**Kick-off: enclosed pipetting workstation for sample preparation**

Diagnostic laboratories still set up ELISA and PCR plates by hand. We want a floor-standing, enclosed liquid handling workstation: a gantry robot with eight independent pipetting channels, a cabinet below and a place for its computer. We plan 60 a year, at a factory cost under EUR 25,000.

**Work**
- Conductive 1,000 microlitre tips, 95 mm long, 8.2 mm across the rim, taken and dropped unaided. Volume set in steps of 0.25 microlitre or finer.
- Spacing from 9 mm (plate wells) to 20 mm (tubes). The machine must sense liquid level and a missing tip.
- At least 20 plates or tip racks (127.76 x 85.48 mm) and 40 tubes (13 x 75 mm) loaded together, 35 kg in all, standing 0.9 to 1.15 m above the floor.
- Full working length crossed in 2.5 s.
- At least 25 litres of used tips. The cabinet floor takes 10 kg.

**Place**
- At most 2.2 x 1.8 m and 400 kg, computer included. It must come in through a doorway 950 mm wide and 2.0 m high, and roll for cleaning.
- Ducts hang at 2.2 m, and the open cover must stay below them.
- One 230 V socket, 800 W.
- 15 to 30 °C, with spills and weekly disinfectant. Some reagents are light-sensitive, but the operator must see the work.
- Our standard computer (180 x 480 x 420 mm) and 19-inch monitor (VESA 100), used standing.

**Safety**
- IEC 61010-1. No drive power while the cover is open. While running, it stays shut against a 200 N pull at its handle.
- Emergency stops at the machine and at the computer.
- A power failure must not drop a channel into the samples.
- A person 1.55 m tall opens and closes the cover with at most 50 N.

**Design reasoning**

**What the deck asks of the axes**

Plates, tubes and a tip drop side by side need about 1.2 m of X travel. Five plates behind each other need about 0.5 m in Y. I expect 5 to 12 N to seat or strip a tip, so eight tips load the arm with 96 N. A jam at the drives' peak gives 8 x 60 = 480 N.

Height is set by tip pick-up. With a rack's rims at 1,039 mm and the raised seats at 1,197 mm, a channel must descend 158 mm. It gets 165 mm, which also takes a tip to the bottom of a 75 mm tube.

**An arm held at both ends, guided at one**

An arm cantilevered from the rear would leave the front open. But the arm and channels weigh about 155 N, and stripping adds 96 N, 315 mm ahead of the rail: 79 N m on a rail 20 mm wide, or 4 kN on each side of its balls. Held at both ends, each rail carries about 126 N. The 40 x 80 mm aluminium beam then sags about 0.1 mm over 1,470 mm.

Two rigid carriages would bind if the rails were not parallel. So two blocks on the rear rail guide the arm, and its front hangs on a 2 mm stainless leaf that gives across the rails, at about 90 N a millimetre.

**Eight channels at 9 mm**

In a single row each channel would have to be under 9 mm thick, and a 14 mm plunger stepper doesn't fit. I use two facing rows, offset by 9 mm. Each row has an 18 mm pitch, so a milled 6061 cassette may be 17.5 mm thick. Only what lies on the line of the tips interleaves; the widest parts there, the pump noses, are 8.6 mm wide and stand 0.4 mm apart.

A Y rail block is 34.7 mm long. Neighbours in a row therefore take an upper and a lower rail in turn, and blocks on one rail clear each other by 1.3 mm. All eight channels are alike, which gives 480 a year of one unit.

**Force at each axis**

- **X:** a 200 W servo with 5:1 gearbox and a belt moving 100 mm a turn. 180 N needs 180 x 0.0159 = 2.9 N m, and the gearbox gives 3. With about 16 kg moving, 1,216 mm takes 1.216/0.7 + 0.7/11 = 1.8 s.
- **Y:** 15 N on a 6 mm pinion radius is 0.09 N m, and the gearmotor gives 0.1. That accelerates a 0.85 kg channel at nearly 18 m/s².
- **Z:** 30 mN m x 116/17 / 4.5 mm x 0.8 gives 36 N. Friction pads take 6 N, leaving 30 N for a 12 N tip and 3.4 N of weight.
- **Plunger:** 4 mN m on a 1 mm lead at 38% efficiency gives 9 N. The seal needs about 6 N after a rest. A 5 mm plunger with 55 mm stroke moves 1,080 microlitres, 0.1 a full step.

The pads answer the power failure for a channel at rest: they hold 6 N against 3.4 N. To stop a moving one, a relay should short the Z motor, so that it brakes itself; that relay isn't in the model yet.

**Gripping, sensing and dropping tips**

An O-ring on a steel cone grips the tip. A PPSU bush insulates the cone's electrode from the barrel, so cone and conductive tip sense liquid and tip by capacitance.

A stripping sleeve on each channel would have to fit in the 1 mm between 8 mm barrels. A fixed 6 mm stainless comb over the waste chute does the job instead. The necks enter its slots, the channels rise, and the tips fall into a 30 litre bin.

**Deck and carriers**

The deck is a 10 mm aluminium plate on six screw jacks. Carriers slide in on T rails, and magnets draw them to a stop. One groove locates a plate carrier and the other only holds it down, so the spacing of two grooves never fights two rails. Five plate carriers give 25 places, two tube carriers 48, and 16 of the 48 rails stay free.

**A gantry on a welded frame**

The cabinet frame is 40 x 40 x 2 mm steel tube, sawn, drilled in jigs, welded and coated. At 60 a year the cost aim favours this over bolted aluminium profile. Welding leaves the top uneven, so the uprights stand on shims, and their bolts have 10 mm holes in bosses drilled from one template after welding.

**A cover under 2.2 m**

A pane sliding straight up would rise nearly 0.8 m above a 1.7 m machine, into the ducts. Mine hinges at 1,686 mm, swings 100 degrees and reaches about 1.90 m. Two 220 N gas springs carry it, and a cord hangs to 1,740 mm for shorter people. The pane is 6 mm tinted acrylic, bent hot.

Two 500 N magnetic locks hold it. The handle bolts through the pane to an aluminium bar, so a pull bypasses the acrylic. 200 N at the handle is 200 x 770/651 = 237 N at the locks, of which one takes at most about 60%.

**Processes for sixty a year**

The cost aim rules out moulds and press tools. Doors, panels and covers are laser-cut sheet, most of it folded. Beams, track bars and plate carriers are extrusions, milled where something must fit. Cassettes, pump bodies and end plates are milled, most pump parts turned. The cable trough on each channel is sintered PA12: 480 a year don't justify a mould. Rails, motors, gearboxes, seals, supplies, casters and locks are bought.

**Cables**

Inside the cabinet, mains stays behind a screwed cover at the rear; one lead goes on to the computer from an outlet there. The harness climbs beside a rear upright and crosses to the arm in an energy chain. Flat cables roll in troughs to each channel, and again to each pump. The pump cable with the chopped coil currents is screened, because the signal cable lies on it.

**Assembly and service**

Frame, electrics, worktop and deck come first. The gantry is built complete, lowered on, shimmed and bolted from below. Panels, hood, computer station and doors follow. The station is a separate frame on four spacers, so the main body passes a doorway alone. A channel comes off its carriage by four screws once its neighbours are pushed aside and its flat cable is freed.

**Check against the brief**

- Tips taken and dropped unaided: force met, 30 N against 12 N; reliability to be tested.
- Volume: met, 1,080 microlitres in 0.1 steps; accuracy to be tested.
- Spacing 9 to 20 mm: met. Channels can't pass each other, and each travels 440 mm of the 500 mm they cover together.
- Level and tip sensing: to be tested, with the coils running.
- Capacity: met, 25 places and 48 tubes.
- Deck load: met. Even 400 N spread over the plate bends it only about 0.2 mm between its jacks.
- Labware height: met, 0.94 m under the tubes and 1.02 m under the plates.
- Crossing: met by calculation, 1.8 s.
- Waste: to be tested. The bin holds 30 litres, but the tips heap up under the chute. 10 kg on the cabinet floor: to be tested; the sheet will dish a few millimetres.
- Floor space: met, under 2.0 x 1.55 m with handle, stop buttons, shelf and leads.
- Mass: met. The parts add up to about 345 kg.
- Doorway: met, 856 mm over handle and rear clips, 1,710 mm high.
- Rolling: to be tested. About 280 kg stands on four casters; the station has two more. A dip can leave the station's pair or the pair next to it hanging, and of the other four the usual rule counts on only three: with the station bolted on, 35 kg on the deck and 10 kg in the cabinet that is (345 + 45)/3 = 130 kg each. Casters for 100 kg would fall 30 kg short, so all six are rated 150 kg, with plates 75 mm square on 80 mm pads.
- Open cover: met, 1.90 m. Hand force: estimated at 35 N at most, to be tested.
- 800 W: not shown. Both supplies, computer and monitor at full output give 2 x 240 + 250 + 20 = 750 W, and with the supplies' losses would reach it. The draw of the busiest cycle has to be worked out, and the drives' current limited to suit.
- Temperature, spills and disinfectant: to be tested. Alcohol can craze acrylic that was bent hot, so the buyer must name the agents, and the pane be annealed or changed. View and shade: tint to be tested with the reagents.
- Computer and monitor: both fit, on a tray 209 x 496 mm inside and a VESA 100 arm. Use standing: open. The keyboard shelf, at 1,185 mm, is above most people's elbows and must come lower.
- Drive power off when open, and IEC 61010-1: to be tested. The one contactor can weld and leave the drives live, so a second in series must be added.
- 200 N pull: met at the locks, though the bar bends about 6 mm.
- Emergency stops: met, on both ends and the keyboard shelf, all three in series. The left one is a long reach from the right of the deck, so the right end has its own, at the cost of one more lead to the safety relay.
- Power failure: to be tested. No axis has a holding brake, and how far a descending channel coasts is still to be calculated.
- Cost: not costed, so the EUR 25,000 stays open until the parts are priced. Tube frame, folded sheet, eight equal channels and no moulds serve it.

design.py (build123d, millimetres) builds the pieces and their assembly, and ends with product, the parts list, where each made piece names the folder of its shop programs. Its other words: bodies: what moves as one, the first standing still; joins: how the copies of a body hold; joints: a tree, each at 0 in the pose drawn; stops: copies that meet at the end of a range; loops: pins that close a linkage; couples: gears, screws, belts and cables; cables: drawn only; order: each copy with the way it comes from, and how far; show: about six seconds of the product at work; slings: cloth or cord fast to two bodies; carries: the load of its use; yearly: how many are made in a year; spec: the ratings, loads, sizes and flows of such a product; drives: what moves each axis; tools: tool points with their payload; tolerances: datums, sizes and fits that matter, by piece. Part 1 of 6:

FILE: design.py
"""Enclosed liquid handling workstation: a gantry with eight independent pipetting channels under a tinted hood
on a three-door cabinet, with a computer station at its rear corner.
X runs along the doors, Y from the front face to the back, Z up from the floor."""

import math
from collections import defaultdict

from build123d import *


YEARLY = 60
UP, DOWN, LEFT, RIGHT, FRONT, BACK = (0, 0, 1), (0, 0, -1), (-1, 0, 0), (1, 0, 0), (0, -1, 0), (0, 1, 0)
PLAN, SIDE, FACE = Plane.XY, Plane.YZ, Plane.XZ
BOTH = (-1, 1)
CUT = Mode.SUBTRACT
PITCH = {2: 0.4, 2.5: 0.45, 3: 0.5, 4: 0.7, 5: 0.8, 6: 1, 8: 1.25, 12: 1.75}
CLEAR = {2: 2.2, 2.5: 2.9, 3: 3.4, 4: 4.5, 5: 5.5, 6: 6.6, 8: 9}
CAP_HEAD = {2: 3.8, 2.5: 4.5, 3: 5.5, 4: 7, 5: 8.5, 6: 10, 8: 13}
BEND = 6  # radius of a cable, in diameters
FINE = 0.5  # pitch of the threads in the pump

# Enclosure
HALF_LENGTH, DEPTH, HEIGHT, CORNER_R = 800, 820, 1710, 15
FLOOR_GAP, BAND_Z, WORKTOP_Z, WORKTOP_T = 90, 776, 900, 5
SKIN_T, BAND_T = 1.2, 1.5
EDGE_BREAK, BEND_RELIEF = 0.3, 0.6  # on cut edges that a hand meets; from a bend to the cut edge beside it

# Welded frame
TUBE, TUBE_WALL, TUBE_R = 40, 2, 4
HALF = TUBE / 2
FRAME_TOP = WORKTOP_Z - WORKTOP_T
LEG_X, FRONT_Y, REAR_Y, POST_X = 755, 45, 798, -200
SPAN_X, SPAN_Y = LEG_X - HALF, (FRONT_Y + HALF, REAR_Y - HALF)
BACK_Y = REAR_Y + HALF
SILL_Z, LINTEL_Z, HEAD_Z = FLOOR_GAP + HALF, 795, FRAME_TOP - HALF
LINTEL_LOW, SILL_TOP = LINTEL_Z - HALF, SILL_Z + HALF
JOIST_X, SLEEVE_Z = (POST_X, 300), HEAD_Z - HALF - 3
PAD_T, CASTER_PAD, CASTER_PLATE, CASTER_HOLES = 8, 80, 75, 58
PAD_Z = FLOOR_GAP - PAD_T
CASTER_X, CASTER_Y, WHEEL_R, WHEEL_TRAIL = 735, (150, 630), 30, 22
FLOOR_T, FLOOR_Y, FLOOR_INSET = 1.2, (27, 816), 55
FLOOR_X = {"left": (-733, -222), "right": (-172, 733)}
FLOOR_SCREW_X = {side: (a + FLOOR_INSET, b - FLOOR_INSET) for side, (a, b) in FLOOR_X.items()}
DIVIDER_SCREW_Z = (200, 700)
PANEL_Z = (FLOOR_GAP - SKIN_T + LINTEL_LOW) / 2
TAB_Y, TAB_SCREW_Y, PANEL_SCREW_Z = (250, 530), (290, 490), [PANEL_Z + rise for rise in (-260, 0, 260)]
COVER_SCREW_X = (-680, -340, 0, 340, 630)
WORKTOP_FRONT_X, WORKTOP_REAR_X = (-560, -190, 190, 560), (-600, -200, 200, 600)
BAND_FLANGE = 22
BAND_SCREWS = [*((x, 13) for x in (-700, -350, 0, 350, 700)), *((s * 787, y) for s in BOTH for y in (150, 420, 690))]
HARNESS_AT, HARNESS_GLAND, LEAD_GLAND = (-690, 756), (32, 1.5), (12, 1.5)
HARNESS = {"arm": (9, 3.5, 2.5), "motor": (7, -5, -4), "earth": (3, 3, -7.5), "left switch": (3, -8, 1), "right switch": (3, -4, 5)}  # each cable, and its place in the gland
ACCESS_D, RIVET_NUT_D = 16, 6  # in the far wall of a tube, for an M8 screw or its sleeve; seat of an M4 rivet nut
BOSS_D, BOSS_HOLE, BOSS_ACCESS, WASHER_T = 22, 10, 25, 1.6  # the gantry's bolt holes are drilled after welding, up to 3 off the middle of their bosses

# Doors
SEAMS, SEAM_GAP = (-722, -140, 326, 722), 4
BRACKET_T, BRACKET_SCREW, PIVOT_COLLAR, DOOR_PLAY = 4, 13, 2, 0.8
DOOR_Z, DOOR_DEPTH, PIVOT_IN, PIVOT_D = (FLOOR_GAP + PIVOT_COLLAR, LINTEL_LOW - BRACKET_T - PIVOT_COLLAR - DOOR_PLAY), 18, 9, 6
DOOR_HINGE_SIDE = {"Left door": -1, "Middle door": -1, "Right door": 1}
DOOR_EDGES = {door: (SEAMS[k] + SEAM_GAP / 2, SEAMS[k + 1] - SEAM_GAP / 2) for k, door in enumerate(DOOR_HINGE_SIDE)}
PIVOT_X = {door: DOOR_EDGES[door][side > 0] - side * PIVOT_IN for door, side in DOOR_HINGE_SIDE.items()}
PULL_X = {"Left door": -215, "Middle door": 260, "Right door": 378}
PULL_Z, PULL_W, PULL_H = 522, 36, 130
CATCH_X, CATCH_SCREW = (-260, 270, 380), 16
DOOR_EARTH_X, DOOR_EARTH_Y = {door: PIVOT_X[door] - side * 60 for door, side in DOOR_HINGE_SIDE.items()}, 10.5
DOOR_SWING, STAY_ARM, STAY_W, STAY_T = 105, 120, 12, 1  # a strap ends the swing before a door meets its neighbour
STAY_X = {door: PIVOT_X[door] - side * STAY_ARM for door, side in DOOR_HINGE_SIDE.items()}
STAY_LENGTH = (Vector(STAY_ARM, DOOR_EARTH_Y - PIVOT_IN).rotate(Axis.Z, -DOOR_SWING) - Vector(STAY_ARM, FRONT_Y - PIVOT_IN)).length

# Electrics
PLATE_X, PLATE_Z, PLATE_T = (-772, -184), (200, 700), 2
PLATE_Y, PLATE_SCREW_Z = SPAN_Y[1] - PLATE_T, (240, 680)
GUARD_X, GUARD_Y, GUARD_Z, GUARD_T, GUARD_SCREW_Z, GUARD_NOTCH = (-732, -224), 630, (152, 770), 1.5, (300, 620), (32, 742)
DIN_X, DIN_Z, DIN_LENGTH, DIN_SCREWS = -480, 620, 460, (-215, 0, 215)  # top-hat rail 35 x 7.5, EN 60715
DIN_UNITS = {  # place along the rail, width, height, depth
    "Earth terminals": (-215, 26, 55, 45), "Terminal row": (-170, 60, 55, 45), "Circuit breaker": (-115, 36, 85, 70), "Supply 48 V": (-55, 60, 125, 115),
    "Supply 24 V": (20, 60, 125, 115), "Contactor": (90, 45, 80, 85), "Safety relay": (140, 22.5, 100, 115)}
EARTH_BLOCKS, LUG_RING_T, LOCK_WASHER_T = (4, 5.2), 1, 0.5
EARTH_STACK = LUG_RING_T + 2 * LOCK_WASHER_T
SERVO_DRIVE_AT, SERVO_DRIVE_SCREWS, CONTROLLER_AT, EARTH_AT = (-610, 380), (140, 60), (-370, 380), (-700, 500)
CONTROLLER_SIZE, CHANNEL_BOARD_SIZE, HUB_SIZE, BOARD_T, BOARD_INSET, STANDOFF = (120, 80), (52, 122), (120, 30), 1.6, 4, 6
FAN_AT, FAN_HOLES, INLET_HOLES, SOCKET_Z, INTAKE_X = (-470, 722), 71.5, 60, 176, -620
STOP_GLAND_AT, USB_AT, OUTLET_AT, COVER_EARTH_AT, INLET_AT = ((x, SOCKET_Z) for x in (-505, -468, -408, -354, -300))
LEAD_CLIP_X, LEAD_CLIP_Z = (-150, 150, 450), 260
CLINCH_SEAT, CLINCH_BODY = {4: 5.4, 5: 6.4}, {4: 7.9, 5: 8.7}
CLIP_Y, CLIP, SMALL_CLIP, BEAM_CLIP_X, LOCK_CLIP_Y = 720, 14, 4.5, (-400, 0, 400), (280, 560)
CLIP_Z = HEAD_Z - HALF - 1 - CLIP / 2
UPRIGHT_CLIP_X, UPRIGHT_CLIP_Z = 10 - LEG_X, (1150, 1350, 1550)  # the limit switches' leads climb the upright, beyond the saddle's travel
STOP_BUTTON_AT, SHELF_STOP_AT, STOP_BUTTON_HOLE, FRAME_EARTH_Z = (220, 836), (870, 1485), 22.5, 170  # IEC 60947-5-1, 22 mm
LOCK, LOCK_Z, LOCK_SCREW, LOCK_FOOT, ARMATURE, LOCK_LEAD_AT = (50, 38, 120), 1035, 50, 12, (40, 8, 70), (658, 100)

# Deck
MID_Y = 410
DECK_X, DECK_HALF, DECK_Z, DECK_T = 660, 275, 925, 10
JACK_X, JACK_Y, JACK_H, JACK_THREAD, JACK_HEX = (-520, 0, 520), (150, 670), 22, (16, 1.5), 24
TRACK, TRACKS_A_BAR, TRACK_BARS, TRACK_Y, TRACK_SCREWS = 22.5, 6, 8, (160, 655), (90, 400)
TRACK_FLOOR, TRACK_STEM, TRACK_HEAD, TRACK_PLAY, TRACK_LANDING, TRACK_NOSE = 3, (3, 3), (8, 2), 0.2, 14, 8
GROOVE_THROAT, GROOVE_Z, GROOVE_RELIEF, GROOVE_LAND, GROOVE_CUTTER = 4.4, (2, 6), 9.2, 40, 8
TRACK_MIDDLE, TRACK_MID_Y = -3 * TRACK, sum(TRACK_Y) / 2
TRACK_BAR_X = [TRACK_MIDDLE + (k - (TRACK_BARS - 1) / 2) * TRACK * TRACKS_A_BAR for k in range(TRACK_BARS)]
CARRIER_LENGTH, CARRIER_H, CARRIER_TOP, NEST_PITCH, NEST_DEPTH = 490, 96, 7, 96, 3
CARRIER_WALL, CARRIER_FOOT, CARRIER_WEB, NEST_PLAY, NEST_RELIEF = 3, 15, (8, 10.5), 0.6, 6.2
CARRIER_Z, CARRIER_LEG, MAGNET, MAGNET_Z = DECK_Z + TRACK_FLOOR, 2.5 * TRACK, (6, 3), 11
NEST_Z = CARRIER_Z + CARRIER_H - NEST_DEPTH
FOOTPRINT, WELL_PITCH = (127.76, 85.48), 9  # ANSI/SLAS 1 and 4
TIP_CARRIER_X, PLATE_CARRIER_X = [k * TRACK for k in (6, 12)], [k * TRACK for k in (-17, -11, -5)]
TUBE_CARRIER_X, TUBES_A_CARRIER, TUBE_PITCH, TUBE_CARRIER_H, TUBE_SEAT = [k * TRACK for k in (-22.5, -24.5)], 24, 20, 60, 45
SAMPLE_R, TUBE_HOLE, DRILL_POINT = 6.5, 13.5, 118  # tubes 13 x 75, whose round ends sit in the drill's cone
TUBE_CONE = TUBE_HOLE / 2 / math.tan(math.radians(DRILL_POINT / 2))
TUBE_SINK = TUBE_SEAT + TUBE_CONE + SAMPLE_R - SAMPLE_R / math.sin(math.radians(DRILL_POINT / 2))
STOP_BAR, STOP_SCREW_X = (8, 18), (-570, -235, 100, 435)
STOP_BAR_Y = MID_Y + (CARRIER_LENGTH + STOP_BAR[0]) / 2
CHUTE_X, CHUTE, CHUTE_LENGTH = 585, (60, 120), 320
COMB_Z, COMB_T, COMB_X, COMB_SLOT, COMB_FLARE, COMB_DOWEL_X = 1043, 6, (-12, 36), 6.8, 6, 20
COMB_POST_X, COMB_POST_Y, COMB_POST_T, COMB_POST_SCREW_X = (-10, 30), 85, 20, (-2, 22)
DECK_EARTH_AT = (-640, 670)

# Gantry
PROFILE, PORT, PORT_D, PORT_WEB = (40, 80), 20, 6.8, 15
UPRIGHT_Y, UPRIGHT_TOP, SHIM_T = (115, 705), 1698, 2
UPRIGHT_FOOT = WORKTOP_Z + SHIM_T
BEAM_Y = (UPRIGHT_Y[0] - PORT, UPRIGHT_Y[1] + PORT)
PORT_Y = [y + s * PORT for y in UPRIGHT_Y for s in BOTH]
RAIL_Z, RAIL_SEAT, TIE_Z = 1560, 1, 1430
BEAM_Z = RAIL_Z - RAIL_SEAT + PROFILE[1] / 2
BEAM_TOP = BEAM_Z + PROFILE[1] / 2
RAIL_LENGTH, RAIL_PITCH, BLOCK_H, BLOCK_HOLES = 1440, 60, 30, (36, 32)  # size 20 profile rail, ISO 12090-1
DOWEL_D, BEAM_DOWEL_Z = 4, 35.5
RAIL_SCREW_X = [(k + 0.5) * RAIL_PITCH - RAIL_LENGTH / 2 for k in range(RAIL_LENGTH // RAIL_PITCH)]
PULLEY_X, PULLEY_Y, PULLEY_TEETH, BELT_PITCH, PULLEY_R, BELT_W = 690, 781.5, 20, 5, 15.3, 15
BELT_T, BELT_TOOTH, BELT_SQUEEZE = 1.7, (3.05, 2.1), 0.15  # back and tooth of an HTD 5M belt, ISO 13050
DRIVE_PLATE_T, DRIVE_PLATE_HALF, DRIVE_SCREWS, GEARBOX_PCD = 8, 40, (-24, 0, 24), 70
BELT_Z = BEAM_TOP + DRIVE_PLATE_T + 3
IDLER_SCREWS, TENSION_X, TENSION_SCREWS = (-20, 20), 622, (-8, 8)
LIMIT_X, LIMIT_SCREW = 625, 10  # the mast trips a switch 15 past the chute and 8 short of the buffers
BUFFER, X_BUFFER_D, X_BUFFER_Y = 15, 25, 220
TROUGH_Y, TROUGH_Z, TROUGH_HALF, CHAIN_X, TROUGH_SCREW_X = 788, 1380, 720, 0, (-650, -220, 220, 650)
CHAIN_D, CHAIN_FOOT, CHAIN_SCREW, TROUGH_W, TROUGH_T = 18, 2, 15.5, 56, 2

# Arm
ARM_HALF, ARM_INNER, END_PLATE_T, END_PLATE_LOW, SADDLE_T = 112, 275, 12, -14, 10
SADDLE_Z = RAIL_Z - BLOCK_H - SADDLE_T
BLOCK_X = {"front": (0,), "rear": (-42, 42)}
SADDLE_SCREW_X, DOWEL_X = 45, 25
HANGER_W, HANGER_T, HANGER_SHIM, HANGER_SCREWS, HANGER_SCREW_Z = 80, 2, 1, (56, 18), 5
MAST_Y, MAST_T, MAST_HALF, MAST_SCREW_X = PULLEY_Y - PULLEY_R - BELT_T, 10, 25, 15
CLAMP_T, CLAMP_SCREW_Z = 8, (BELT_Z - 5, BELT_Z + BELT_W + 5)
X_TRAVEL = SPAN_X - BUFFER - ARM_HALF
HUB_AT, HUB_SPACER, HUB_FEED, HUB_OUTLETS = (55, 50), 3, -39, (-20, 0, 20, 40)
BUFFER_POST_THREAD, BUFFER_POST_FLATS = 8, 13
SIDE_BEAM_X, SIDE_BEAM_Z, SIDE_VOID, SIDE_STEP = 92, (3, 97), ((99, 109), (17, 69)), (109, 82)
SIDE_END_Z, SIDE_SCREW_X, SIDE_DOWEL_X = (10, 76), 105.5, 96.5
Y_RAIL, Y_RAIL_Z, Y_RAIL_LENGTH, Y_RAIL_PITCH = (12, 8), (20, 62), 548, 25  # size 12 miniature profile rail, ISO 12090-2
Y_BLOCK, Y_BLOCK_H, Y_BLOCK_HOLES = (34.7, 27), 13, (15, 20)
Y_RAIL_X = SIDE_BEAM_X + RAIL_SEAT
RIBBON_X, RIBBON, RIBBON_WAY, RIBBON_CLAMP, RIBBON_SCREW, FINGER_Z = 102, (8, 0.5), (9, 10), (20, 10, 5), 7, 175

# Channel (x from the line of the tips, y across the cassette, z from its underside)
CHANNELS, CASSETTE_Z, CASSETTE_W, CASSETTE_H, CASSETTE_X = 8, 1400, 17.5, 96, (1, 74.5)
COVER_T = 2.5
MOTOR_SIDE, COVER_SIDE = -CASSETTE_W / 2, CASSETTE_W / 2 - COVER_T
WEB = (-1.75, 0.25)
MODULE, BACKLASH, PINION_TEETH, OUTPUT_TEETH, Y_PINION_TEETH = 0.5, 0.04, 18, 40, 24
FIRST_MODULE, MOTOR_TEETH, WHEEL_TEETH = 0.4, 17, 116
LOW_PLANE, HIGH_PLANE, HUB_D, AXLE_D, TIGHT = (0.45, 3.45), (3.65, 6.05), 7, 3, 0.02
CLUSTER_BUSH, OUTPUT_BUSH, RUNNING = (AXLE_D, 4.5, 5), (6, 8, 4), 0.03  # bore, diameter, length
AXLE_LENGTH, AXLE_PLAY = 12, 0.05  # the cluster's bush closes under its own press fit and the wheel's
OUTPUT_HUB_D, OUTPUT_FLOOR, OUTPUT_FLOAT, OUTPUT_SHANK, OUTPUT_HEAD = 11, -1.3, 0.1, (5, 7), (7.6, 0.6)
SHAFT_FLAT, BOND = 1.1, 0.03  # the flat on the 3 mm motor shafts; room for retaining compound
SHAFT, SHAFT_PLAY, SHAFT_X, SHAFT_Z, SHAFT_TEETH = 8, 0.1, 12, (-26.5, 282), (-9, 112)
SHAFT_GROOVE, SHAFT_LAND, SHAFT_RIB = (4, 1.8), 2.6, (-0.2, 3.6)  # the teeth stand on a rib, clear of guides and drag pad; the land beside it slides
GEAR_Z = 41
OUTPUT_AT = (SHAFT_X + SHAFT / 2 - MODULE + MODULE * OUTPUT_TEETH / 2, GEAR_Z)
CLUSTER_AT = (OUTPUT_AT[0] + MODULE * (OUTPUT_TEETH + PINION_TEETH) / 2, GEAR_Z)
Z_MOTOR_AT = (CLUSTER_AT[0], GEAR_Z + FIRST_MODULE * (WHEEL_TEETH + MOTOR_TEETH) / 2)
Z_MOTOR_D, Z_MOTOR_SCREWS = 40, [(10 * math.cos(math.radians(a)), 10 * math.sin(math.radians(a))) for a in (90, 210, 330)]
Z_STATOR_T = 2.6  # the leads leave the stator's rim, between the web and the rotor
GUIDE, GUIDE_Z, GUIDE_FLOOR, GUIDE_PLAY = (16, 12), (8, 88), -7, 0.1
DRAG_Z, DRAG_SEAT, DRAG_PLAY, DRAG_PAD_T, DRAG_SPRING_T = 66.5, (13, 28), 0.6, 1, 0.3
SIDE_PAD_AT, SIDE_PAD, SIDE_PAD_HOLE = (-2.3, 49.5), (3.4, 6), 3.5
SIDE_SPRING_WIRE, SIDE_SPRING_D, SIDE_SPRING_COILS, SIDE_SPRING_FREE, SIDE_SPRING_FITTED = 0.45, 3.2, 6, 7, 5
LAND_X = SHAFT_X + SHAFT_LAND
Z_UP, Z_DOWN = 5, 165
STOP_SCREW = 2.5  # its head stays under the land, on which the pump's flat cables roll
STOP_SCREW_AT = (SHAFT_X + 0.2, CASSETTE_H + Z_DOWN + CAP_HEAD[STOP_SCREW] / 2)
CARRIAGE_X, CARRIAGE_T, CARRIAGE_W, CARRIAGE_Z = Y_RAIL_X - Y_BLOCK_H, 5, 24, sum(Y_RAIL_Z) / 2
STEM_X, STEM_H, STEM_SCREW_Z = 66, 70, (-30, -12, 12, 30)
STEM_Y, STEM_SCREW_X = WEB[0] - CARRIAGE_T / 2, (STEM_X + CASSETTE_X[1]) / 2
SPANNER = 7  # across the flats of gland and barrel
Y_MOTOR_X, Y_MOTOR_SCREW, Y_MOTOR_PILOT, Y_PLATE_T, Y_PLATE_SCREW_X, Y_PINION_Z = 86, 5.5, 5.2, 1.5, (58, 68), (86, 92)
Y_PLATE_DOWEL_X = sum(Y_PLATE_SCREW_X) / 2
RACK_X = Y_MOTOR_X + MODULE * Y_PINION_TEETH / 2
RACK, RACK_Z, RACK_TEETH, RACK_SCREW_Y = (10, 8), 89, 168, (-240, -120, 0, 120, 240)
RACK_BACK = RACK_X - MODULE + RACK[0]
READ_HEAD, READ_GAP, Y_BUFFER_AT = (22, 12), 0.5, (45, 22)
COVER_SCREWS, BOARD_AT, BOARD_STANDOFF = ((25, 90), (51, 91), (58, 7), (20.5, 21)), (47, 167), 4
BOARD_FACE = CASSETTE_W / 2 - BOARD_STANDOFF - BOARD_T
BUS_SOCKET, FLEX_SOCKETS, Y_SOCKET, HOME_SOCKET, READ_SOCKET, Z_SOCKET, HALL_SOCKET = 38, (-3, 9), 14, 0, -14, -3.3, 10.5  # along the board's edges
FLEX_T, FLEX_LANE_X, FLEX_LANE_Y, FLEX_WALL, FLEX_LIP, FLEX_LOW, FLEX_SLIT = 0.25, (21, 34.5), (-5.4, -1.4), 1.2, 4.5, 98, (0.8, 200)
FLEX_CLAMP, FLEX_SCREW_Y = (2.5, 8), sum(SHAFT_RIB) / 2
BARRIER_AT, BARRIER, LEAD_WAY_X = (45, 5.5), (12, 7), 63.3
TIP_Y = [MID_Y + (k - (CHANNELS - 1) / 2) * WELL_PITCH for k in range(CHANNELS)]
Y_TRAVEL = TIP_Y[0] - (MID_Y - ARM_INNER + BUFFER + CASSETTE_W / 2)

# Pump
PUMP_X, PUMP_Y, PUMP_TOP, CEILING, PUMP_FLOOR, PUMP_LOW = (6, 48), (-8.5, 6.2), -27, -33, -112, -116.5
TOP_STOP, HOME_SWITCH_D, HOME_SWITCH_Z = (23, -44), 4, -49
NOSE, NOSE_X, NOSE_LOW, PORT_Z = 4.3, 12, -132, -122
HEAD_PIVOT_Z, HEAD_CLAMP_Z, HEAD_CLAMP_HOLE, HEAD_CLAMP_SEAT, LID_SCREWS = -22.5, -15, 3.6, (6.4, 1.8), ((43, -58), (43, -103))
TRIM_Y, TRIM_Z, TRIM_PIN, TRIM_HOLE, TRIM_SCREW = (PUMP_Y[0] - SHAFT / 2) / 2, -8.5, (2, 10), 3, (2.5, 5)
SCREW_X, STEPPER_EAR, NUT_D, SCREW_LEAD, ROD_X, ROD_D = 30, 9.5, 7, 1, 16, 4
STEPPER, ENCODER, STEPPER_NOTCH = (14, 30), (13, 6), (15.5, 15.5)
BUSHING_D, BUSHING_LENGTH, BUSHING_DROP = 8, 23, 2.5
PLUNGER_D, PLUNGER_LENGTH, STROKE, PLUNGER_DOWN, CARRIER_T = 5, 73, 55, 5, 10
PLUG_THREAD, PLUG_DEPTH, PLUG_HEAD = 6, 7, (8, 3)
GLAND_THREAD, GLAND_DEPTH, GLAND_DRAW, CYLINDER_D = 7, 4, 0.3, 5.3
SEAL_SEAT, SEAL_DEPTH, SEAL_LENGTH, SEAL_LIP_D = 6.35, 7.5, 2, 4.8  # the seal passes the thread freely, into its reamed seat
NUT_Z = TOP_STOP[1] - CARRIER_T - STROKE + PLUNGER_DOWN
BARREL_D, BARREL_LENGTH, BARREL_SPIGOT, BARREL_FLATS, AIRWAY = 8, 56, 5.5, 7, 2
INSULATOR, COLLAR_T, STUB_D = 7, 1.5, 3.5
ELECTRODE_T, ELECTRODE_BORE, NIPPLE, SOLDER_CUP = 2.5, 1.6, (4, 4.5), (1, 2)
LEVEL_LEAD_D, LEAD_SLEEVE_Z, LEAD_SLEEVE_T = 0.8, (-180, -140), 0.2
CONE_COLLAR, NECK_D, NECK, TAPER_D, TAPER, LEAD_IN_D, LEAD_IN = 2, 5.6, 9, 5.2, 7, 3.3, 2.5
CONE_RING, RING_SEAT, RING_GROOVE, RING_DROP = (4, 0.8), (5.8, 0.65), (4.2, 1), 2  # the O-ring is squeezed 19% under the electrode, 16% in the tip
SPIGOT, TIP_LENGTH, TIP_BORE, TIP_PLAY = TAPER + LEAD_IN, 95, 4.9, 0.06
ELECTRODE_Z = NOSE_LOW - BARREL_LENGTH - COLLAR_T - ELECTRODE_T
COUPLING_Z = ELECTRODE_Z - CONE_COLLAR
TIP_END = COUPLING_Z - NECK - TIP_LENGTH
PUMP_BOARD_SIZE, PUMP_BOARD_AT, PUMP_BOARD_SCREWS = (14, 80), (sum(PUMP_Y) / 2, -74), (6, -36)
PUMP_SOCKETS = {"flex 1": 34, "flex 2": 23.5, "stepper": 15, "home": -3, "pressure": -10.5, "level": -28}  # up the board

# Hood
PANE_T, PANE_X, PANE_LOW, KNEE_Z, KNEE_R, LEAN = 6, 790, 903, 1400, 150, 9
PANE_HOLE, BUTTON, BUTTON_SPIGOT = 11, (20, 4), 8
HOOD_ARM_X, HOOD_ARM_T, HOOD_ARM_DEPTH, HOOD_ARM_LOW = 755, 10, 20, 940
HINGE_ALONG, HINGE_DEPTH, TOP_BAR_ALONG, BUTTON_ALONG, BUTTON_Z = 292, 17, 240, (42, 268), 1164
STRUT_ALONG, STRUT_DEPTH, STRUT_FOOT, HOOD_SWING = 140, 40, (42, 1200), 100  # shut, the springs lie past centre and hold the hood down
HOOD_BAR_H, HOOD_BAR_SCREW, LUG_T, HINGE_LUG_Z, HOOD_PLAY = 15, 5, 6, 1680, 1
LOCK_BAR_Z, LOCK_BAR_DEPTH, LOCK_BUTTON_X, STRAP, PULL_CORD_X = 978, 30, 658, (20, 10), 90
HANDLE_LENGTH, HANDLE_Z, HANDLE_SCREW_X = 300, 916, 110
PANE_SCREW_Z = {"front": (955, 1646), "rear": (955, 1485)}
WALL_T, WALL_SCREW_Y, WALL_SCREW_Z, ROOF_SCREW_X, ROOF_SCREW_Z = 2, 798, (965, 1305), (-690, -230, 230, 690), 1680
WALL_Y = DEPTH - 3
NOTICE_AT, NOTICE = (414, 1370), (300, 235)

# Computer station
BAY_X, BAY_Y, BAY_MID_Z, LINK_X = (528, 768), (870, 1498), 600, (575, 695)
BAY_BACK, BAY_FACE, BAY_NEAR, BAY_FAR = BAY_X[0] - HALF - SKIN_T, BAY_X[1] + HALF, BAY_Y[0] - HALF, BAY_Y[1] + HALF
BAY_SCREW_Z, BAY_BAND_SCREW_Z, BAY_TOP_SCREW_Y, BAY_CASTER_Y = (170, 700), 836, (960, 1400), 960
BAY_POST_X, BAY_POST_Y, BAY_POST_TOP = 762, (940, 1290), 1690
BAY_PANE_X = BAY_POST_X + PROFILE[0] / 2
BAY_BUTTON_Z, SPACER_LENGTH = (960, 1305, 1640), PANE_X - LEG_X - PROFILE[0] / 2
TRAY_X, TRAY_Y, TRAY_Z, TRAY_T, TRAY_SCREW_Y = 1002, (955, 1455), 383, 2, (1020, 1205, 1390)
COMPUTER, COMPUTER_AT = (180, 480, 420), (905, 1205)
MONITOR, MONITOR_AT, MONITOR_TURN, VESA = (400, 310, 45), (965, 1200, 1545), 30, 100
SHELF_Z, SHELF_T, SHELF_R, SHELF_X, SHELF_Y, SHELF_SCREW_Z = 1185, 5, 8, 1075, (1060, 1520), (1112, 1152)


# Features that the pieces share

def facing(point, way):
    """A place at the point whose z axis looks that way."""
    return Location(Plane(tuple(point), x_dir=(0, 1, 0) if abs(Vector(way).X) > 0.999 else Vector(1, 0, 0) - Vector(way) * Vector(way).X, z_dir=way))


def block(x, y, z, mode=Mode.ADD):
    with Locations(tuple(sum(span) / 2 for span in (x, y, z))):
        Box(*(abs(b - a) for a, b in (x, y, z)), mode=mode)


def about(middle, size):
    return middle - size / 2, middle + size / 2


def grid(width, height, at=(0, 0)):
    """The four corners of a rectangular hole pattern."""
    return [(at[0] + s * width / 2, at[1] + t * height / 2) for s in BOTH for t in BOTH]


def row(count, pitch, middle=0):
    return [middle + (k - (count - 1) / 2) * pitch for k in range(count)]


def rods(points, way, d, length, mode=Mode.ADD):
    with Locations(*[facing(point, way) for point in points]):
        Cylinder(d / 2, length, align=(Align.CENTER, Align.CENTER, Align.MIN), mode=mode)


def holes(points, way, d, depth):
    rods(points, way, d, depth, CUT)


def reamed(points, way, d, depth):
    rods(points, way, d, depth, CUT)


def counterbored(points, way, d, depth):
    """With a flat bottom."""
    rods(points, way, d, depth, CUT)


def tapped(points, way, d, depth, pitch=None):
    """Thread to that depth, and its core hole two and a half pitches further."""
    pitch = pitch or PITCH[d]
    rods(points, way, d - pitch, depth + 2.5 * pitch, CUT)
    rods(points, way, d, depth, CUT)


def countersunk(points, way, d, depth):
    """Seat for an ISO 10642 screw."""
    with Locations(*[facing(point, -Vector(way)) for point in points]):
        CounterSinkHole(CLEAR[d] / 2, 1.12 * d + 0.02, depth, counter_sink_angle=90)


def rivet_seats(points, way, d, depth):
    """Lightly countersunk, so that a rivet nut's head lies flush."""
    with Locations(*[facing(point, -Vector(way)) for point in points]):
        CounterSinkHole(d / 2, (d + 1) / 2, depth, counter_sink_angle=90)


def spanner_flats(across, span, count=2):
    for k in range(count):
        with Locations(Rot(0, 0, k * 360 / count)):
            block(about(0, across), (across / 2, across), span, CUT)


def outline(*corners):
    """A closed outline through corners (x, y), or (x, y, radius) where they are rounded."""
    points, runs = [Vector(c[0], c[1]) for c in corners], []
    for k, corner in enumerate(corners):
        here, radius = points[k], corner[2] if len(corner) > 2 else 0
        back, on = (points[k - 1] - here).normalized(), (points[(k + 1) % len(points)] - here).normalized()
        half = math.radians(back.get_angle(on)) / 2
        runs.append([here + back * radius / math.tan(half), here + (back + on).normalized() * radius * (1 / math.sin(half) - 1), here + on * radius / math.tan(half)] if radius else [here])
    with BuildSketch() as sketch:
        with BuildLine():
            for run, following in zip(runs, runs[1:] + runs[:1]):
                if len(run) == 3:
                    ThreePointArc(*run)
                if (following[0] - run[-1]).length > 1e-6:
                    Line(run[-1], following[0])
        make_face()
    return sketch.sketch


def oblong(x, y, radius=0):
    return outline((x[0], y[0], radius), (x[1], y[0], radius), (x[1], y[1], radius), (x[0], y[1], radius))


def folded(thickness, *corners):
    """Section of a bent sheet: one face runs through the corners, the metal lies to their left. The inner radius is one thickness, or a corner's third number."""
    points = [Vector(c[0], c[1]) for c in corners]
    normals = [Vector(0, 0, 1).cross((b - a).normalized()) for a, b in zip(points, points[1:])]
    near, far = [], []
    for k, (corner, point) in enumerate(zip(corners, points)):
        before, after = normals[max(k - 1, 0)], normals[min(k, len(normals) - 1)]
        radius, turn = corner[2] if len(corner) > 2 else thickness, before.cross(after).Z
        other = point + (before + after) * thickness / (1 + before.dot(after))
        near.append((point.X, point.Y, radius + thickness * (turn > 0) if abs(turn) > 1e-6 else 0))
        far.append((other.X, other.Y, radius + thickness * (turn < 0) if abs(turn) > 1e-6 else 0))
    return outline(*near, *far[::-1])


def break_edges(sheet, thickness):
    """Chamfers a sheet's outline and cut-outs on both sides. Round holes are covered by what goes into them, and stay square."""
    corners = sheet.edges().filter_by(GeomType.LINE).filter_by(lambda edge: abs(edge.length - thickness) < 1e-4)
    rims = [face for face in sheet.faces() if sum(edge in corners for edge in face.edges()) == 2]
    chamfer([edge for rim in rims for edge in rim.edges() if edge not in corners], EDGE_BREAK)


def slots(ends, width):
    with BuildSketch() as sketch:
        for a, b in ends:
            SlotCenterPoint(((a[0] + b[0]) / 2, (a[1] + b[1]) / 2), b, width)
    return sketch.sketch


def discs(points, d):
    with BuildSketch() as sketch:
        with Locations(*points):
            Circle(d / 2)
    return sketch.sketch


def prism(sketch, plane, span, mode=Mode.ADD):
    """The sketch, laid in the PLAN (x, y), SIDE (y, z) or FACE (x, z) and extruded over that span of the third axis."""
    way = Vector(*(abs(v) for v in plane.z_dir))
    extrude(Location(way * min(span)) * plane.location * sketch, amount=abs(span[1] - span[0]), dir=way, mode=mode)


def turned(*corners):
    """A body of revolution about z, from (diameter, z) corners."""
    revolve(FACE.location * outline(*[(d / 2, z) for d, z in corners]), Axis.Z)


def sleeve_outline(bore, d, length, edge=0.3):
    return [(bore, 0), (d - 2 * edge, 0), (d, edge), (d, length - edge), (d - 2 * edge, length), (bore, length)]


def sleeve(*sizes):
    turned(*sleeve_outline(*sizes))


def square_tube(plane, span):
    with BuildSketch() as section:
        RectangleRounded(TUBE, TUBE, TUBE_R)
        RectangleRounded(TUBE - 2 * TUBE_WALL, TUBE - 2 * TUBE_WALL, TUBE_R - TUBE_WALL, mode=CUT)
    prism(section.sketch, plane, span)


def profile_section():
    """Extrusion 40 x 80: two screw ports on cross webs, and a thick land on each narrow side."""
    with BuildSketch() as section:
        RectangleRounded(*PROFILE, 3)
        inner, outer = about(PORT, PORT_WEB)
        add(oblong((-16, 16), (-inner, inner), 3), mode=CUT)
        for s in BOTH:
            add(outline(*[(x, s * y, 1.5) for x, y in ((-16, outer), (16, outer), (16, 36), (8, 36), (8, 32), (-8, 32), (-8, 36), (-16, 36))]), mode=CUT)
            with Locations((0, s * PORT)):
                Circle(PORT_D / 2, mode=CUT)
    return section.sketch


def ports(points, way):
    """M8 tapped into the screw ports at the end of a profile."""
    tapped(points, way, 8, 24, PITCH[8])


def bolted_from_inside(points, way):
    """M8 through the wall of a tube at the points; the head goes in through the far wall."""
    holes(points, way, CLEAR[8], TUBE_WALL)
    holes([Vector(point) + Vector(way) * TUBE for point in points], -Vector(way), ACCESS_D, TUBE_WALL)


def motor_shaft_section(play=0):
    with BuildSketch() as section:
        Circle((AXLE_D + play) / 2)
        add(oblong((SHAFT_FLAT + play / 2, AXLE_D), (-AXLE_D, AXLE_D)), mode=CUT)
    return section.sketch


def gear_section(teeth, module=MODULE):
    """Involute teeth of 20 degrees, the first on +x."""
    pitch_r, pressure = module * teeth / 2, math.radians(20)
    base_r, tip_r, root_r = pitch_r * math.cos(pressure), pitch_r + module, pitch_r - 1.25 * module
    foot_r = max(base_r, root_r)

    def flank(r, side, tooth):
        roll = math.acos(min(base_r / r, 1))
        half = (math.pi * module / 2 - BACKLASH) / (2 * pitch_r) + math.tan(pressure) - pressure - math.tan(roll) + roll
        angle = 2 * math.pi * tooth / teeth + side * half
        return r * math.cos(angle), r * math.sin(angle)

    with BuildSketch() as section:
        with BuildLine():
            edges = []
            for k in range(teeth):
                edges += [Edge.make_three_point_arc(*[flank(r, s, k) for r in (foot_r, pitch_r, tip_r)]) for s in BOTH]
                edges += [Edge.make_line(flank(root_r, s, k), flank(foot_r, s, k)) for s in BOTH if foot_r > root_r]
                edges += [Edge.make_line(flank(tip_r, -1, k), flank(tip_r, 1, k)), Edge.make_line(flank(root_r, 1, k), flank(root_r, -1, k + 1))]
            add(edges)
        make_face()
    return section.sketch


def rack_section(back, pitch_line, span, first_gap, last_gap):
    """A bar along the second axis with teeth on one side; gap number 0 lies at 0."""
    way, slope = math.copysign(1, pitch_line - back), math.tan(math.radians(20))
    corners = [(back, span[1]), (back, span[0]), (pitch_line + way * MODULE, span[0])]
    for k in range(first_gap, last_gap + 1):
        for side, height in ((-1, 1), (-1, -1.25), (1, -1.25), (1, 1)):
            corners.append((pitch_line + way * height * MODULE, k * math.pi * MODULE + side * (math.pi * MODULE / 4 + BACKLASH / 2 + height * MODULE * slope)))
    return Face(Wire.make_polygon([*corners, (pitch_line + way * MODULE, span[1])]))


def leaning(along, depth=0):
    """(y, z) of a point on the leaning part of the hood: so far up from the knee, so deep behind the outer face."""
    lean = math.radians(LEAN)
    return along * math.sin(lean) + depth * math.cos(lean), KNEE_Z + along * math.cos(lean) - depth * math.sin(lean)


def knee(depth):
    return depth, KNEE_Z - depth * math.tan(math.radians(LEAN / 2)), KNEE_R - depth


INWARD = (0, math.cos(math.radians(LEAN)), -math.sin(math.radians(LEAN)))
HINGE, STRUT_HEAD = leaning(HINGE_ALONG, HINGE_DEPTH), leaning(STRUT_ALONG, STRUT_DEPTH)
STRUT_SHUT = math.dist(STRUT_FOOT, STRUT_HEAD)
STRUT_OPEN = (Vector(*HINGE) + (Vector(*STRUT_HEAD) - Vector(*HINGE)).rotate(Axis.Z, -HOOD_SWING) - Vector(*STRUT_FOOT)).length


# Cabinet frame: each tube lies about its own centre line

def make_front_leg():
    with BuildPart() as leg:
        square_tube(PLAN, (FLOOR_GAP, FRAME_TOP))
    return leg.part


def make_rear_leg():
    with BuildPart() as leg:
        square_tube(PLAN, (FLOOR_GAP, FRAME_TOP))
        rivet_seats([(0, HALF, z) for z in PANEL_SCREW_Z], FRONT, RIVET_NUT_D, TUBE_WALL)
        rivet_seats([(0, -HALF, z) for z in (*PLATE_SCREW_Z, *GUARD_SCREW_Z)], BACK, RIVET_NUT_D, TUBE_WALL)
    return leg.part


def make_front_post():
    with BuildPart() as post:
        square_tube(PLAN, (SILL_TOP, LINTEL_LOW))
        rivet_seats([(HALF, 0, z) for z in DIVIDER_SCREW_Z], LEFT, RIVET_NUT_D, TUBE_WALL)
    return post.part


def make_rear_post():
    with BuildPart() as post:
        square_tube(PLAN, (SILL_TOP, HEAD_Z - HALF))
        rivet_seats([(HALF, 0, z) for z in DIVIDER_SCREW_Z], LEFT, RIVET_NUT_D, TUBE_WALL)
        rivet_seats([(0, -HALF, z) for z in (*PLATE_SCREW_Z, *GUARD_SCREW_Z)], BACK, RIVET_NUT_D, TUBE_WALL)
        rivet_seats([(-HALF, 0, FRAME_EARTH_Z)], RIGHT, RIVET_NUT_D, TUBE_WALL)
    return post.part


def make_front_sill():
    with BuildPart() as sill:
        square_tube(SIDE, (-SPAN_X, SPAN_X))
        rivet_seats([(x, 0, HALF) for pair in FLOOR_SCREW_X.values() for x in pair], DOWN, RIVET_NUT_D, TUBE_WALL)
        rivet_seats([(x + s * BRACKET_SCREW, 0, -HALF) for x in PIVOT_X.values() for s in BOTH], UP, RIVET_NUT_D, TUBE_WALL)
        holes([(POST_X, 0, -HALF)], UP, 14, TUBE_WALL)
    return sill.part


def make_rear_sill():
    with BuildPart() as sill:
        square_tube(SIDE, (-SPAN_X, SPAN_X))
        rivet_seats([(x, 0, HALF) for pair in FLOOR_SCREW_X.values() for x in pair], DOWN, RIVET_NUT_D, TUBE_WALL)
        rivet_seats([(x, HALF, 0) for x in COVER_SCREW_X], FRONT, RIVET_NUT_D, TUBE_WALL)
        bolted_from_inside([(x, HALF, 0) for x in LINK_X], FRONT)
        holes([(POST_X, 0, -HALF)], UP, 14, TUBE_WALL)
    return sill.part


def make_front_lintel():
    with BuildPart() as lintel:
        square_tube(SIDE, (-SPAN_X, SPAN_X))
        rivet_seats([(x + s * BRACKET_SCREW, 0, -HALF) for x in PIVOT_X.values() for s in BOTH], UP, RIVET_NUT_D, TUBE_WALL)
        rivet_seats([(x + s * CATCH_SCREW, 0, -HALF) for x in CATCH_X for s in BOTH], UP, RIVET_NUT_D, TUBE_WALL)
        rivet_seats([(x, 0, -HALF) for x in (*DOOR_EARTH_X.values(), *STAY_X.values())], UP, RIVET_NUT_D, TUBE_WALL)
    return lintel.part


def make_front_head_rail():
    with BuildPart() as rail:
        square_tube(SIDE, (-SPAN_X, SPAN_X))
        rivet_seats([(x, 0, HALF) for x in WORKTOP_FRONT_X], DOWN, RIVET_NUT_D, TUBE_WALL)
    return rail.part


def make_rear_head_rail():
    with BuildPart() as rail:
        square_tube(SIDE, (-SPAN_X, SPAN_X))
        rivet_seats([(x, 0, HALF) for x in WORKTOP_REAR_X], DOWN, RIVET_NUT_D, TUBE_WALL)
        rivet_seats([(x, HALF, 0) for x in COVER_SCREW_X], FRONT, RIVET_NUT_D, TUBE_WALL)
        bolted_from_inside([(x, HALF, 0) for x in LINK_X], FRONT)
    return rail.part


def make_cross_sill():
    with BuildPart() as sill:
        square_tube(FACE, SPAN_Y)
        rivet_seats([(0, y, -HALF) for y in TAB_SCREW_Y], UP, RIVET_NUT_D, TUBE_WALL)
    return sill.part


def make_end_lintel():
    with BuildPart() as lintel:
        square_tube(FACE, SPAN_Y)
        rivet_seats([(0, y, -HALF) for y in TAB_SCREW_Y], UP, RIVET_NUT_D, TUBE_WALL)
        holes([(0, y, -HALF) for y in PORT_Y], UP, BOSS_ACCESS, TUBE)  # the bolts of the uprights pass through
    return lintel.part


def make_end_head_rail():
    with BuildPart() as rail:
        square_tube(FACE, SPAN_Y)
        holes([(0, y, -HALF) for y in PORT_Y], UP, BOSS_D + 0.2, TUBE_WALL)
        holes([(0, y, HALF) for y in PORT_Y], DOWN, BOSS_HOLE, TUBE_WALL)
    return rail.part


def make_deck_bearer():
    with BuildPart() as bearer:
        square_tube(FACE, SPAN_Y)
        rivet_seats([(0, y, HALF) for y in JACK_Y], DOWN, RIVET_NUT_D, TUBE_WALL)
    return bearer.part


def make_bolt_sleeve():
    """Welded into a tube under a post of the station, so that both walls take the bolt's pull."""
    return spacer(ACCESS_D - 0.2, CLEAR[8], FRAME_TOP - TUBE_WALL - SLEEVE_Z)


def make_bolt_boss():
    """Welded solid into a tube under an upright. All eight are then drilled from one template, which has the gantry's pattern."""
    return spacer(BOSS_D, BOSS_HOLE, FRAME_TOP - TUBE_WALL - SLEEVE_Z)


def make_foot_pad():
    with BuildPart() as pad:
        prism(oblong((-HALF, HALF), (-HALF, HALF), TUBE_R), PLAN, (0, PAD_T))
        tapped([(0, 0, 0)], UP, 12, PAD_T)
    return pad.part


def make_caster_pad():
    with BuildPart() as pad:
        prism(oblong(about(0, CASTER_PAD), about(0, CASTER_PAD), 5), PLAN, (0, PAD_T))
        tapped([(x, y, 0) for x, y in grid(CASTER_HOLES, CASTER_HOLES)], UP, 6, PAD_T)
    return pad.part


# Cabinet sheet work

def floor_tray(side):
    left, right = FLOOR_X[side]
    with BuildPart() as tray:
        prism(folded(FLOOR_T, (left, 20), (left, 0), (right, 0), (right, 20)), FACE, FLOOR_Y)
        holes([(x, y, 0) for x in FLOOR_SCREW_X[side] for y in (FRONT_Y, REAR_Y)], UP, 5, FLOOR_T)
    return tray.part


def make_left_floor():
    return floor_tray("left")


def make_right_floor():
    return floor_tray("right")


def make_divider():
    with BuildPart() as divider:
        prism(oblong(FLOOR_Y, (SILL_TOP + 3, LINTEL_LOW - 2), 3), SIDE, (0, SKIN_T))
        holes([(0, y, z) for y in (FRONT_Y, REAR_Y) for z in DIVIDER_SCREW_Z], RIGHT, 5, SKIN_T)
    return divider.part


def make_end_panel():
    """The right one, about its middle height; upside down it serves on the left."""
    half, bend = LINTEL_LOW - PANEL_Z, 2 * SKIN_T + BEND_RELIEF
    stile, back = SEAMS[-1] + SEAM_GAP / 2, BACK_Y + SKIN_T
    with BuildPart() as panel:
        prism(folded(SKIN_T, (stile, DOOR_DEPTH), (stile, 0), (HALF_LENGTH, 0, CORNER_R - SKIN_T), (HALF_LENGTH, back), (LEG_X - 15, back)), PLAN, (bend - half, half - bend))
        prism(folded(SKIN_T, (LEG_X - 15, -half), (HALF_LENGTH, -half), (HALF_LENGTH, half), (LEG_X - 15, half)), FACE, TAB_Y)
        for s in BOTH:
            holes([(LEG_X, y, s * half) for y in TAB_SCREW_Y], (0, 0, -s), 5.5, SKIN_T)
        holes([(LEG_X, back, z - PANEL_Z) for z in PANEL_SCREW_Z], FRONT, 5.5, SKIN_T)
        break_edges(panel, SKIN_T)
    return panel.part


def door(name):
    """A shallow tray about its pivot line."""
    left, right = (x - PIVOT_X[name] for x in DOOR_EDGES[name])
    face, back, relief = -PIVOT_IN, DOOR_DEPTH - PIVOT_IN, 2 * SKIN_T + BEND_RELIEF
    low, high = DOOR_Z
    with BuildPart() as leaf:
        prism(folded(SKIN_T, (left, back), (left, face), (right, face), (right, back)), PLAN, (low + relief, high - relief))
        prism(folded(SKIN_T, (back, high), (face, high), (face, low), (back, low)), SIDE, (left + relief, right - relief))
        prism(oblong(about(PULL_X[name] - PIVOT_X[name], PULL_W), about(PULL_Z, PULL_H), 2), FACE, (face, face + SKIN_T), CUT)
        holes([(0, 0, low)], UP, PIVOT_D + 0.4, SKIN_T)
        holes([(0, 0, high)], DOWN, PIVOT_D + 0.4, SKIN_T)
        holes([(DOOR_EARTH_X[name] - PIVOT_X[name], DOOR_EARTH_Y - PIVOT_IN, high)], DOWN, CLEAR[4], SKIN_T)  # earth point, kept free of paint
        holes([(STAY_X[name] - PIVOT_X[name], DOOR_EARTH_Y - PIVOT_IN, high)], DOWN, CLEAR[4], SKIN_T)
    return leaf.part


def make_left_door():
    return door("Left door")


def make_middle_door():
    return door("Middle door")


def make_right_door():
    return door("Right door")


def make_pivot_bracket():
    reach = FRONT_Y - PIVOT_IN
    with BuildPart() as bracket:
        prism(outline((-7, -7, 6), (7, -7, 6), (7, 18, 3), (21, 18, 3), (21, reach + 15, 3), (-21, reach + 15, 3), (-21, 18, 3), (-7, 18, 3)), PLAN, (0, BRACKET_T))
        holes([(s * BRACKET_SCREW, reach, 0) for s in BOTH], UP, CLEAR[4], BRACKET_T)
        reamed([(0, 0, 0)], UP, PIVOT_D, BRACKET_T)
    return bracket.part


def make_door_pivot():
    seat, collar = PIVOT_D + 0.03, PIVOT_COLLAR
    with BuildPart() as pivot:
        turned((0, -BRACKET_T), (seat - 0.8, -BRACKET_T), (seat, 0.4 - BRACKET_T), (seat, 0), (10, 0), (10, collar), (PIVOT_D, collar), (PIVOT_D, 8), (PIVOT_D - 2, 9), (0, 9))
    return pivot.part

def make_band():
    height, end = FRAME_TOP - BAND_Z, BACK_Y
    with BuildPart() as band:
        corner = CORNER_R - BAND_T
        prism(folded(BAND_T, (-HALF_LENGTH, end), (-HALF_LENGTH, 0, corner), (HALF_LENGTH, 0, corner), (HALF_LENGTH, end)), PLAN, (0, height - 2 * BAND_T - BEND_RELIEF))
        prism(folded(BAND_T, (BAND_FLANGE, height), (0, height), (0, 0)), SIDE, (60 - HALF_LENGTH, HALF_LENGTH - 60))
        prism(folded(BAND_T, (HALF_LENGTH, 0), (HALF_LENGTH, height), (HALF_LENGTH - BAND_FLANGE, height)), FACE, (60, end - 20))
        prism(folded(BAND_T, (BAND_FLANGE - HALF_LENGTH, height), (-HALF_LENGTH, height), (-HALF_LENGTH, 0)), FACE, (60, end - 20))
        holes([(x, y, height) for x, y in BAND_SCREWS], DOWN, 5.5, BAND_T)
        for s in BOTH:
            holes([(s * HALF_LENGTH, STOP_BUTTON_AT[0], STOP_BUTTON_AT[1] - BAND_Z)], (-s, 0, 0), STOP_BUTTON_HOLE, BAND_T)
        break_edges(band, BAND_T)
    return band.part


def make_worktop():
    with BuildPart() as top:
        prism(outline((-HALF_LENGTH, 0, CORNER_R), (HALF_LENGTH, 0, CORNER_R), (HALF_LENGTH, DEPTH, 2), (-HALF_LENGTH, DEPTH, 2)), PLAN, (-WORKTOP_T, 0))
        prism(oblong(about(CHUTE_X, CHUTE[0] + 4), about(MID_Y, CHUTE[1] + 4), 4), PLAN, (-WORKTOP_T, 0), CUT)
        holes([*((x, FRONT_Y, 0) for x in WORKTOP_FRONT_X), *((x, REAR_Y, 0) for x in WORKTOP_REAR_X), *((x, y, 0) for x in JACK_X for y in JACK_Y)], DOWN, 5.5, WORKTOP_T)
        holes([(s * LEG_X, y, 0) for s in BOTH for y in PORT_Y], DOWN, BOSS_HOLE + 2, WORKTOP_T)
        holes([(*HARNESS_AT, 0)], DOWN, HARNESS_GLAND[0] + 0.5, WORKTOP_T)
        tapped([(s * LOCK_LEAD_AT[0], LOCK_LEAD_AT[1], 0) for s in BOTH], DOWN, LEAD_GLAND[0], WORKTOP_T, LEAD_GLAND[1])
        tapped([(x, y, 0) for x, y in BAND_SCREWS], DOWN, 4, WORKTOP_T)
        break_edges(top, WORKTOP_T)
    return top.part


def socket_screws():
    return [(x + s * INLET_HOLES / 2, z) for x, z in (INLET_AT, OUTLET_AT) for s in BOTH]


def make_rear_cover():
    narrow, span = LEG_X - 17, (0, SKIN_T)
    with BuildPart() as cover:
        prism(outline((-narrow, FLOOR_GAP, 2), (narrow, FLOOR_GAP, 2), (narrow, BAND_Z, 2), (HALF_LENGTH, BAND_Z, 2), (HALF_LENGTH, FRAME_TOP - 1, 2),
                      (-HALF_LENGTH, FRAME_TOP - 1, 2), (-HALF_LENGTH, BAND_Z, 2), (-narrow, BAND_Z, 2)), FACE, span)
        grille = [((FAN_AT[0] - half, FAN_AT[1] + z), (FAN_AT[0] + half, FAN_AT[1] + z)) for z in row(9, 8) for half in [math.sqrt(36 ** 2 - z ** 2)]]
        intake = [((x, SOCKET_Z - 16), (x, SOCKET_Z + 20)) for x in row(20, 9.5, INTAKE_X)]
        prism(slots(grille + intake, 5), FACE, span, CUT)
        prism(oblong(about(INLET_AT[0], 49), about(INLET_AT[1], 29), 2), FACE, span, CUT)
        holes([(x, 0, z) for x in COVER_SCREW_X for z in (SILL_Z, HEAD_Z)], BACK, 5.5, SKIN_T)
        holes([*((x, 0, z) for x, z in grid(FAN_HOLES, FAN_HOLES, FAN_AT)), *((x, 0, z) for x, z in socket_screws())], BACK, CLEAR[4], SKIN_T)
        holes([(x, 0, z) for x in LINK_X for z in (SILL_Z, HEAD_Z)], BACK, 10, SKIN_T)
        prism(oblong(about(OUTLET_AT[0], 33), about(OUTLET_AT[1], 25), 2), FACE, span, CUT)
        holes([(USB_AT[0], 0, USB_AT[1])], BACK, 22.5, SKIN_T)
        holes([(STOP_GLAND_AT[0], 0, STOP_GLAND_AT[1])], BACK, LEAD_GLAND[0] + 0.4, SKIN_T)
        holes([(COVER_EARTH_AT[0], 0, COVER_EARTH_AT[1])], BACK, CLEAR[4], SKIN_T)  # earth point, kept free of paint
        break_edges(cover, SKIN_T)
    return cover.part


def board_holes(size, at=(0, 0)):
    return grid(size[0] - 2 * BOARD_INSET, size[1] - 2 * BOARD_INSET, at)


def plate_nuts():
    return [*((DIN_X + x, DIN_Z) for x in DIN_SCREWS), *grid(*SERVO_DRIVE_SCREWS, SERVO_DRIVE_AT), EARTH_AT]


def make_electrical_plate():
    with BuildPart() as plate:
        prism(oblong(PLATE_X, PLATE_Z, 4), FACE, (0, PLATE_T))
        holes([(x, 0, z) for x in (-LEG_X, POST_X) for z in (*PLATE_SCREW_Z, *GUARD_SCREW_Z)], BACK, 5.5, PLATE_T)
        reamed([(x, 0, z) for x, z in plate_nuts()], BACK, CLINCH_SEAT[4], PLATE_T)
        reamed([(x, 0, z) for x, z in board_holes(CONTROLLER_SIZE, CONTROLLER_AT)], BACK, 4.2, PLATE_T)
    return plate.part


def make_electrics_cover():
    """With plate and rear cover it shuts in all that carries mains; its top sheds drips. It comes off only with a key."""
    (left, right), (low, high), relief, back = GUARD_X, GUARD_Z, 2 * GUARD_T + 0.5, BACK_Y - 2
    with BuildPart() as cover:
        sides = (PLATE_X[0], PLATE_Y), (left + GUARD_T, PLATE_Y), (left + GUARD_T, GUARD_Y + GUARD_T), (right - GUARD_T, GUARD_Y + GUARD_T), (right - GUARD_T, PLATE_Y), (PLATE_X[1], PLATE_Y)
        prism(folded(GUARD_T, *sides[::-1]), PLAN, (low + relief, high - relief))
        prism(folded(GUARD_T, (back, high), (GUARD_Y, high), (GUARD_Y, low), (back, low)), SIDE, (left + relief, right - relief))
        prism(slots([((HARNESS_AT[0], GUARD_NOTCH[1] + GUARD_NOTCH[0] / 2), (HARNESS_AT[0], BACK_Y))], GUARD_NOTCH[0]), PLAN, (high - GUARD_T, high), CUT)
        holes([(x, PLATE_Y, z) for x in (-LEG_X, POST_X) for z in GUARD_SCREW_Z], FRONT, 5.5, GUARD_T)
        holes([(x, PLATE_Y, z) for x in (-LEG_X, POST_X) for z in PLATE_SCREW_Z], FRONT, 10, GUARD_T)
    return cover.part


def circuit_board(size, screws):
    with BuildPart() as board:
        prism(oblong(about(0, size[0]), about(0, size[1]), 2), PLAN, (0, BOARD_T))
        holes([(x, y, 0) for x, y in screws], UP, 3.2, BOARD_T)
    return board.part


def make_controller_board():
    return circuit_board(CONTROLLER_SIZE, board_holes(CONTROLLER_SIZE))


def make_channel_board():
    return circuit_board(CHANNEL_BOARD_SIZE, board_holes(CHANNEL_BOARD_SIZE))


def make_pump_board():
    return circuit_board(PUMP_BOARD_SIZE, [(0, y) for y in PUMP_BOARD_SCREWS])


def make_hub_board():
    return circuit_board(HUB_SIZE, [(s * (HUB_SIZE[0] / 2 - BOARD_INSET), 0) for s in BOTH])


# Deck

def track_screws():
    return [point for x in TRACK_BAR_X for point in grid(*TRACK_SCREWS, (x, TRACK_MID_Y))]


def comb_post_screws():
    return [(CHUTE_X + x, MID_Y + s * COMB_POST_Y) for x in COMB_POST_SCREW_X for s in BOTH]


def make_deck():
    with BuildPart() as deck:
        prism(oblong((-DECK_X, DECK_X), about(MID_Y, 2 * DECK_HALF), 8), PLAN, (-DECK_T, 0))
        prism(oblong(about(CHUTE_X, CHUTE[0] + 2), about(MID_Y, CHUTE[1] + 2), 5.5), PLAN, (-DECK_T, 0), CUT)
        tapped([(x, y, 0) for x in JACK_X for y in JACK_Y], DOWN, JACK_THREAD[0], DECK_T, JACK_THREAD[1])
        tapped([(x, y, 0) for x, y in track_screws()], DOWN, 3, DECK_T)
        tapped([*((x, STOP_BAR_Y, 0) for x in STOP_SCREW_X), (*DECK_EARTH_AT, 0)], DOWN, 4, DECK_T)
        drilled([(x, y, 0) for x, y in comb_post_screws()], DOWN, CLEAR[6], DECK_T)
    return deck.part


def make_deck_jack():
    """Turned by its hexagon to level the deck, then locked by the screw through it."""
    d = JACK_THREAD[0]
    with BuildPart() as jack:
        turned((0, 0), (27, 0), (28, 0.5), (28, 5.5), (27, 6), (d - 2.4, 6), (d - 2.4, 9), (d, 9), (d, JACK_H - 1), (d - 2, JACK_H), (0, JACK_H))
        holes([(0, 0, JACK_H)], DOWN, 5.5, JACK_H)
        spanner_flats(JACK_HEX, (0, 6), 6)
    return jack.part


def track_section(stock=0):
    """A floor with six rails of T section; z = 0 on the floor. stock: what the extrusion has on each flank of the heads, to be milled off."""
    (stem, rise), (head, thick) = TRACK_STEM, TRACK_HEAD
    with BuildSketch() as section:
        add(oblong(about(0, TRACK * TRACKS_A_BAR - 0.5), (-TRACK_FLOOR, 0)))
        for x in row(TRACKS_A_BAR, TRACK):
            add(oblong(about(x, stem), (0, rise)))
            add(oblong(about(x, head + 2 * stock), (rise, rise + thick)))
    return section.sketch


def make_track_bar():
    """A carrier is set on the bare landing at its front and pushed in; the pointed rails find its grooves."""
    half = (TRACK_Y[1] - TRACK_Y[0]) / 2
    point, edge, height = TRACK_LANDING - half, TRACK * TRACKS_A_BAR / 2, TRACK_STEM[1] + TRACK_HEAD[1]
    nose = ((-TRACK_HEAD[0] / 2, TRACK_NOSE), (-1, 0), (1, 0), (TRACK_HEAD[0] / 2, TRACK_NOSE))
    with BuildPart() as bar:
        prism(track_section(), FACE, (-half, half))
        noses = [(x + u, point + v) for x in row(TRACKS_A_BAR, TRACK) for u, v in nose]
        prism(outline((-edge, point + TRACK_NOSE), *noses, (edge, point + TRACK_NOSE), (edge, -half), (-edge, -half)), PLAN, (0, height), CUT)
        countersunk([(x, y, 0) for x, y in grid(*TRACK_SCREWS)], DOWN, 3, TRACK_FLOOR)
    return bar.part
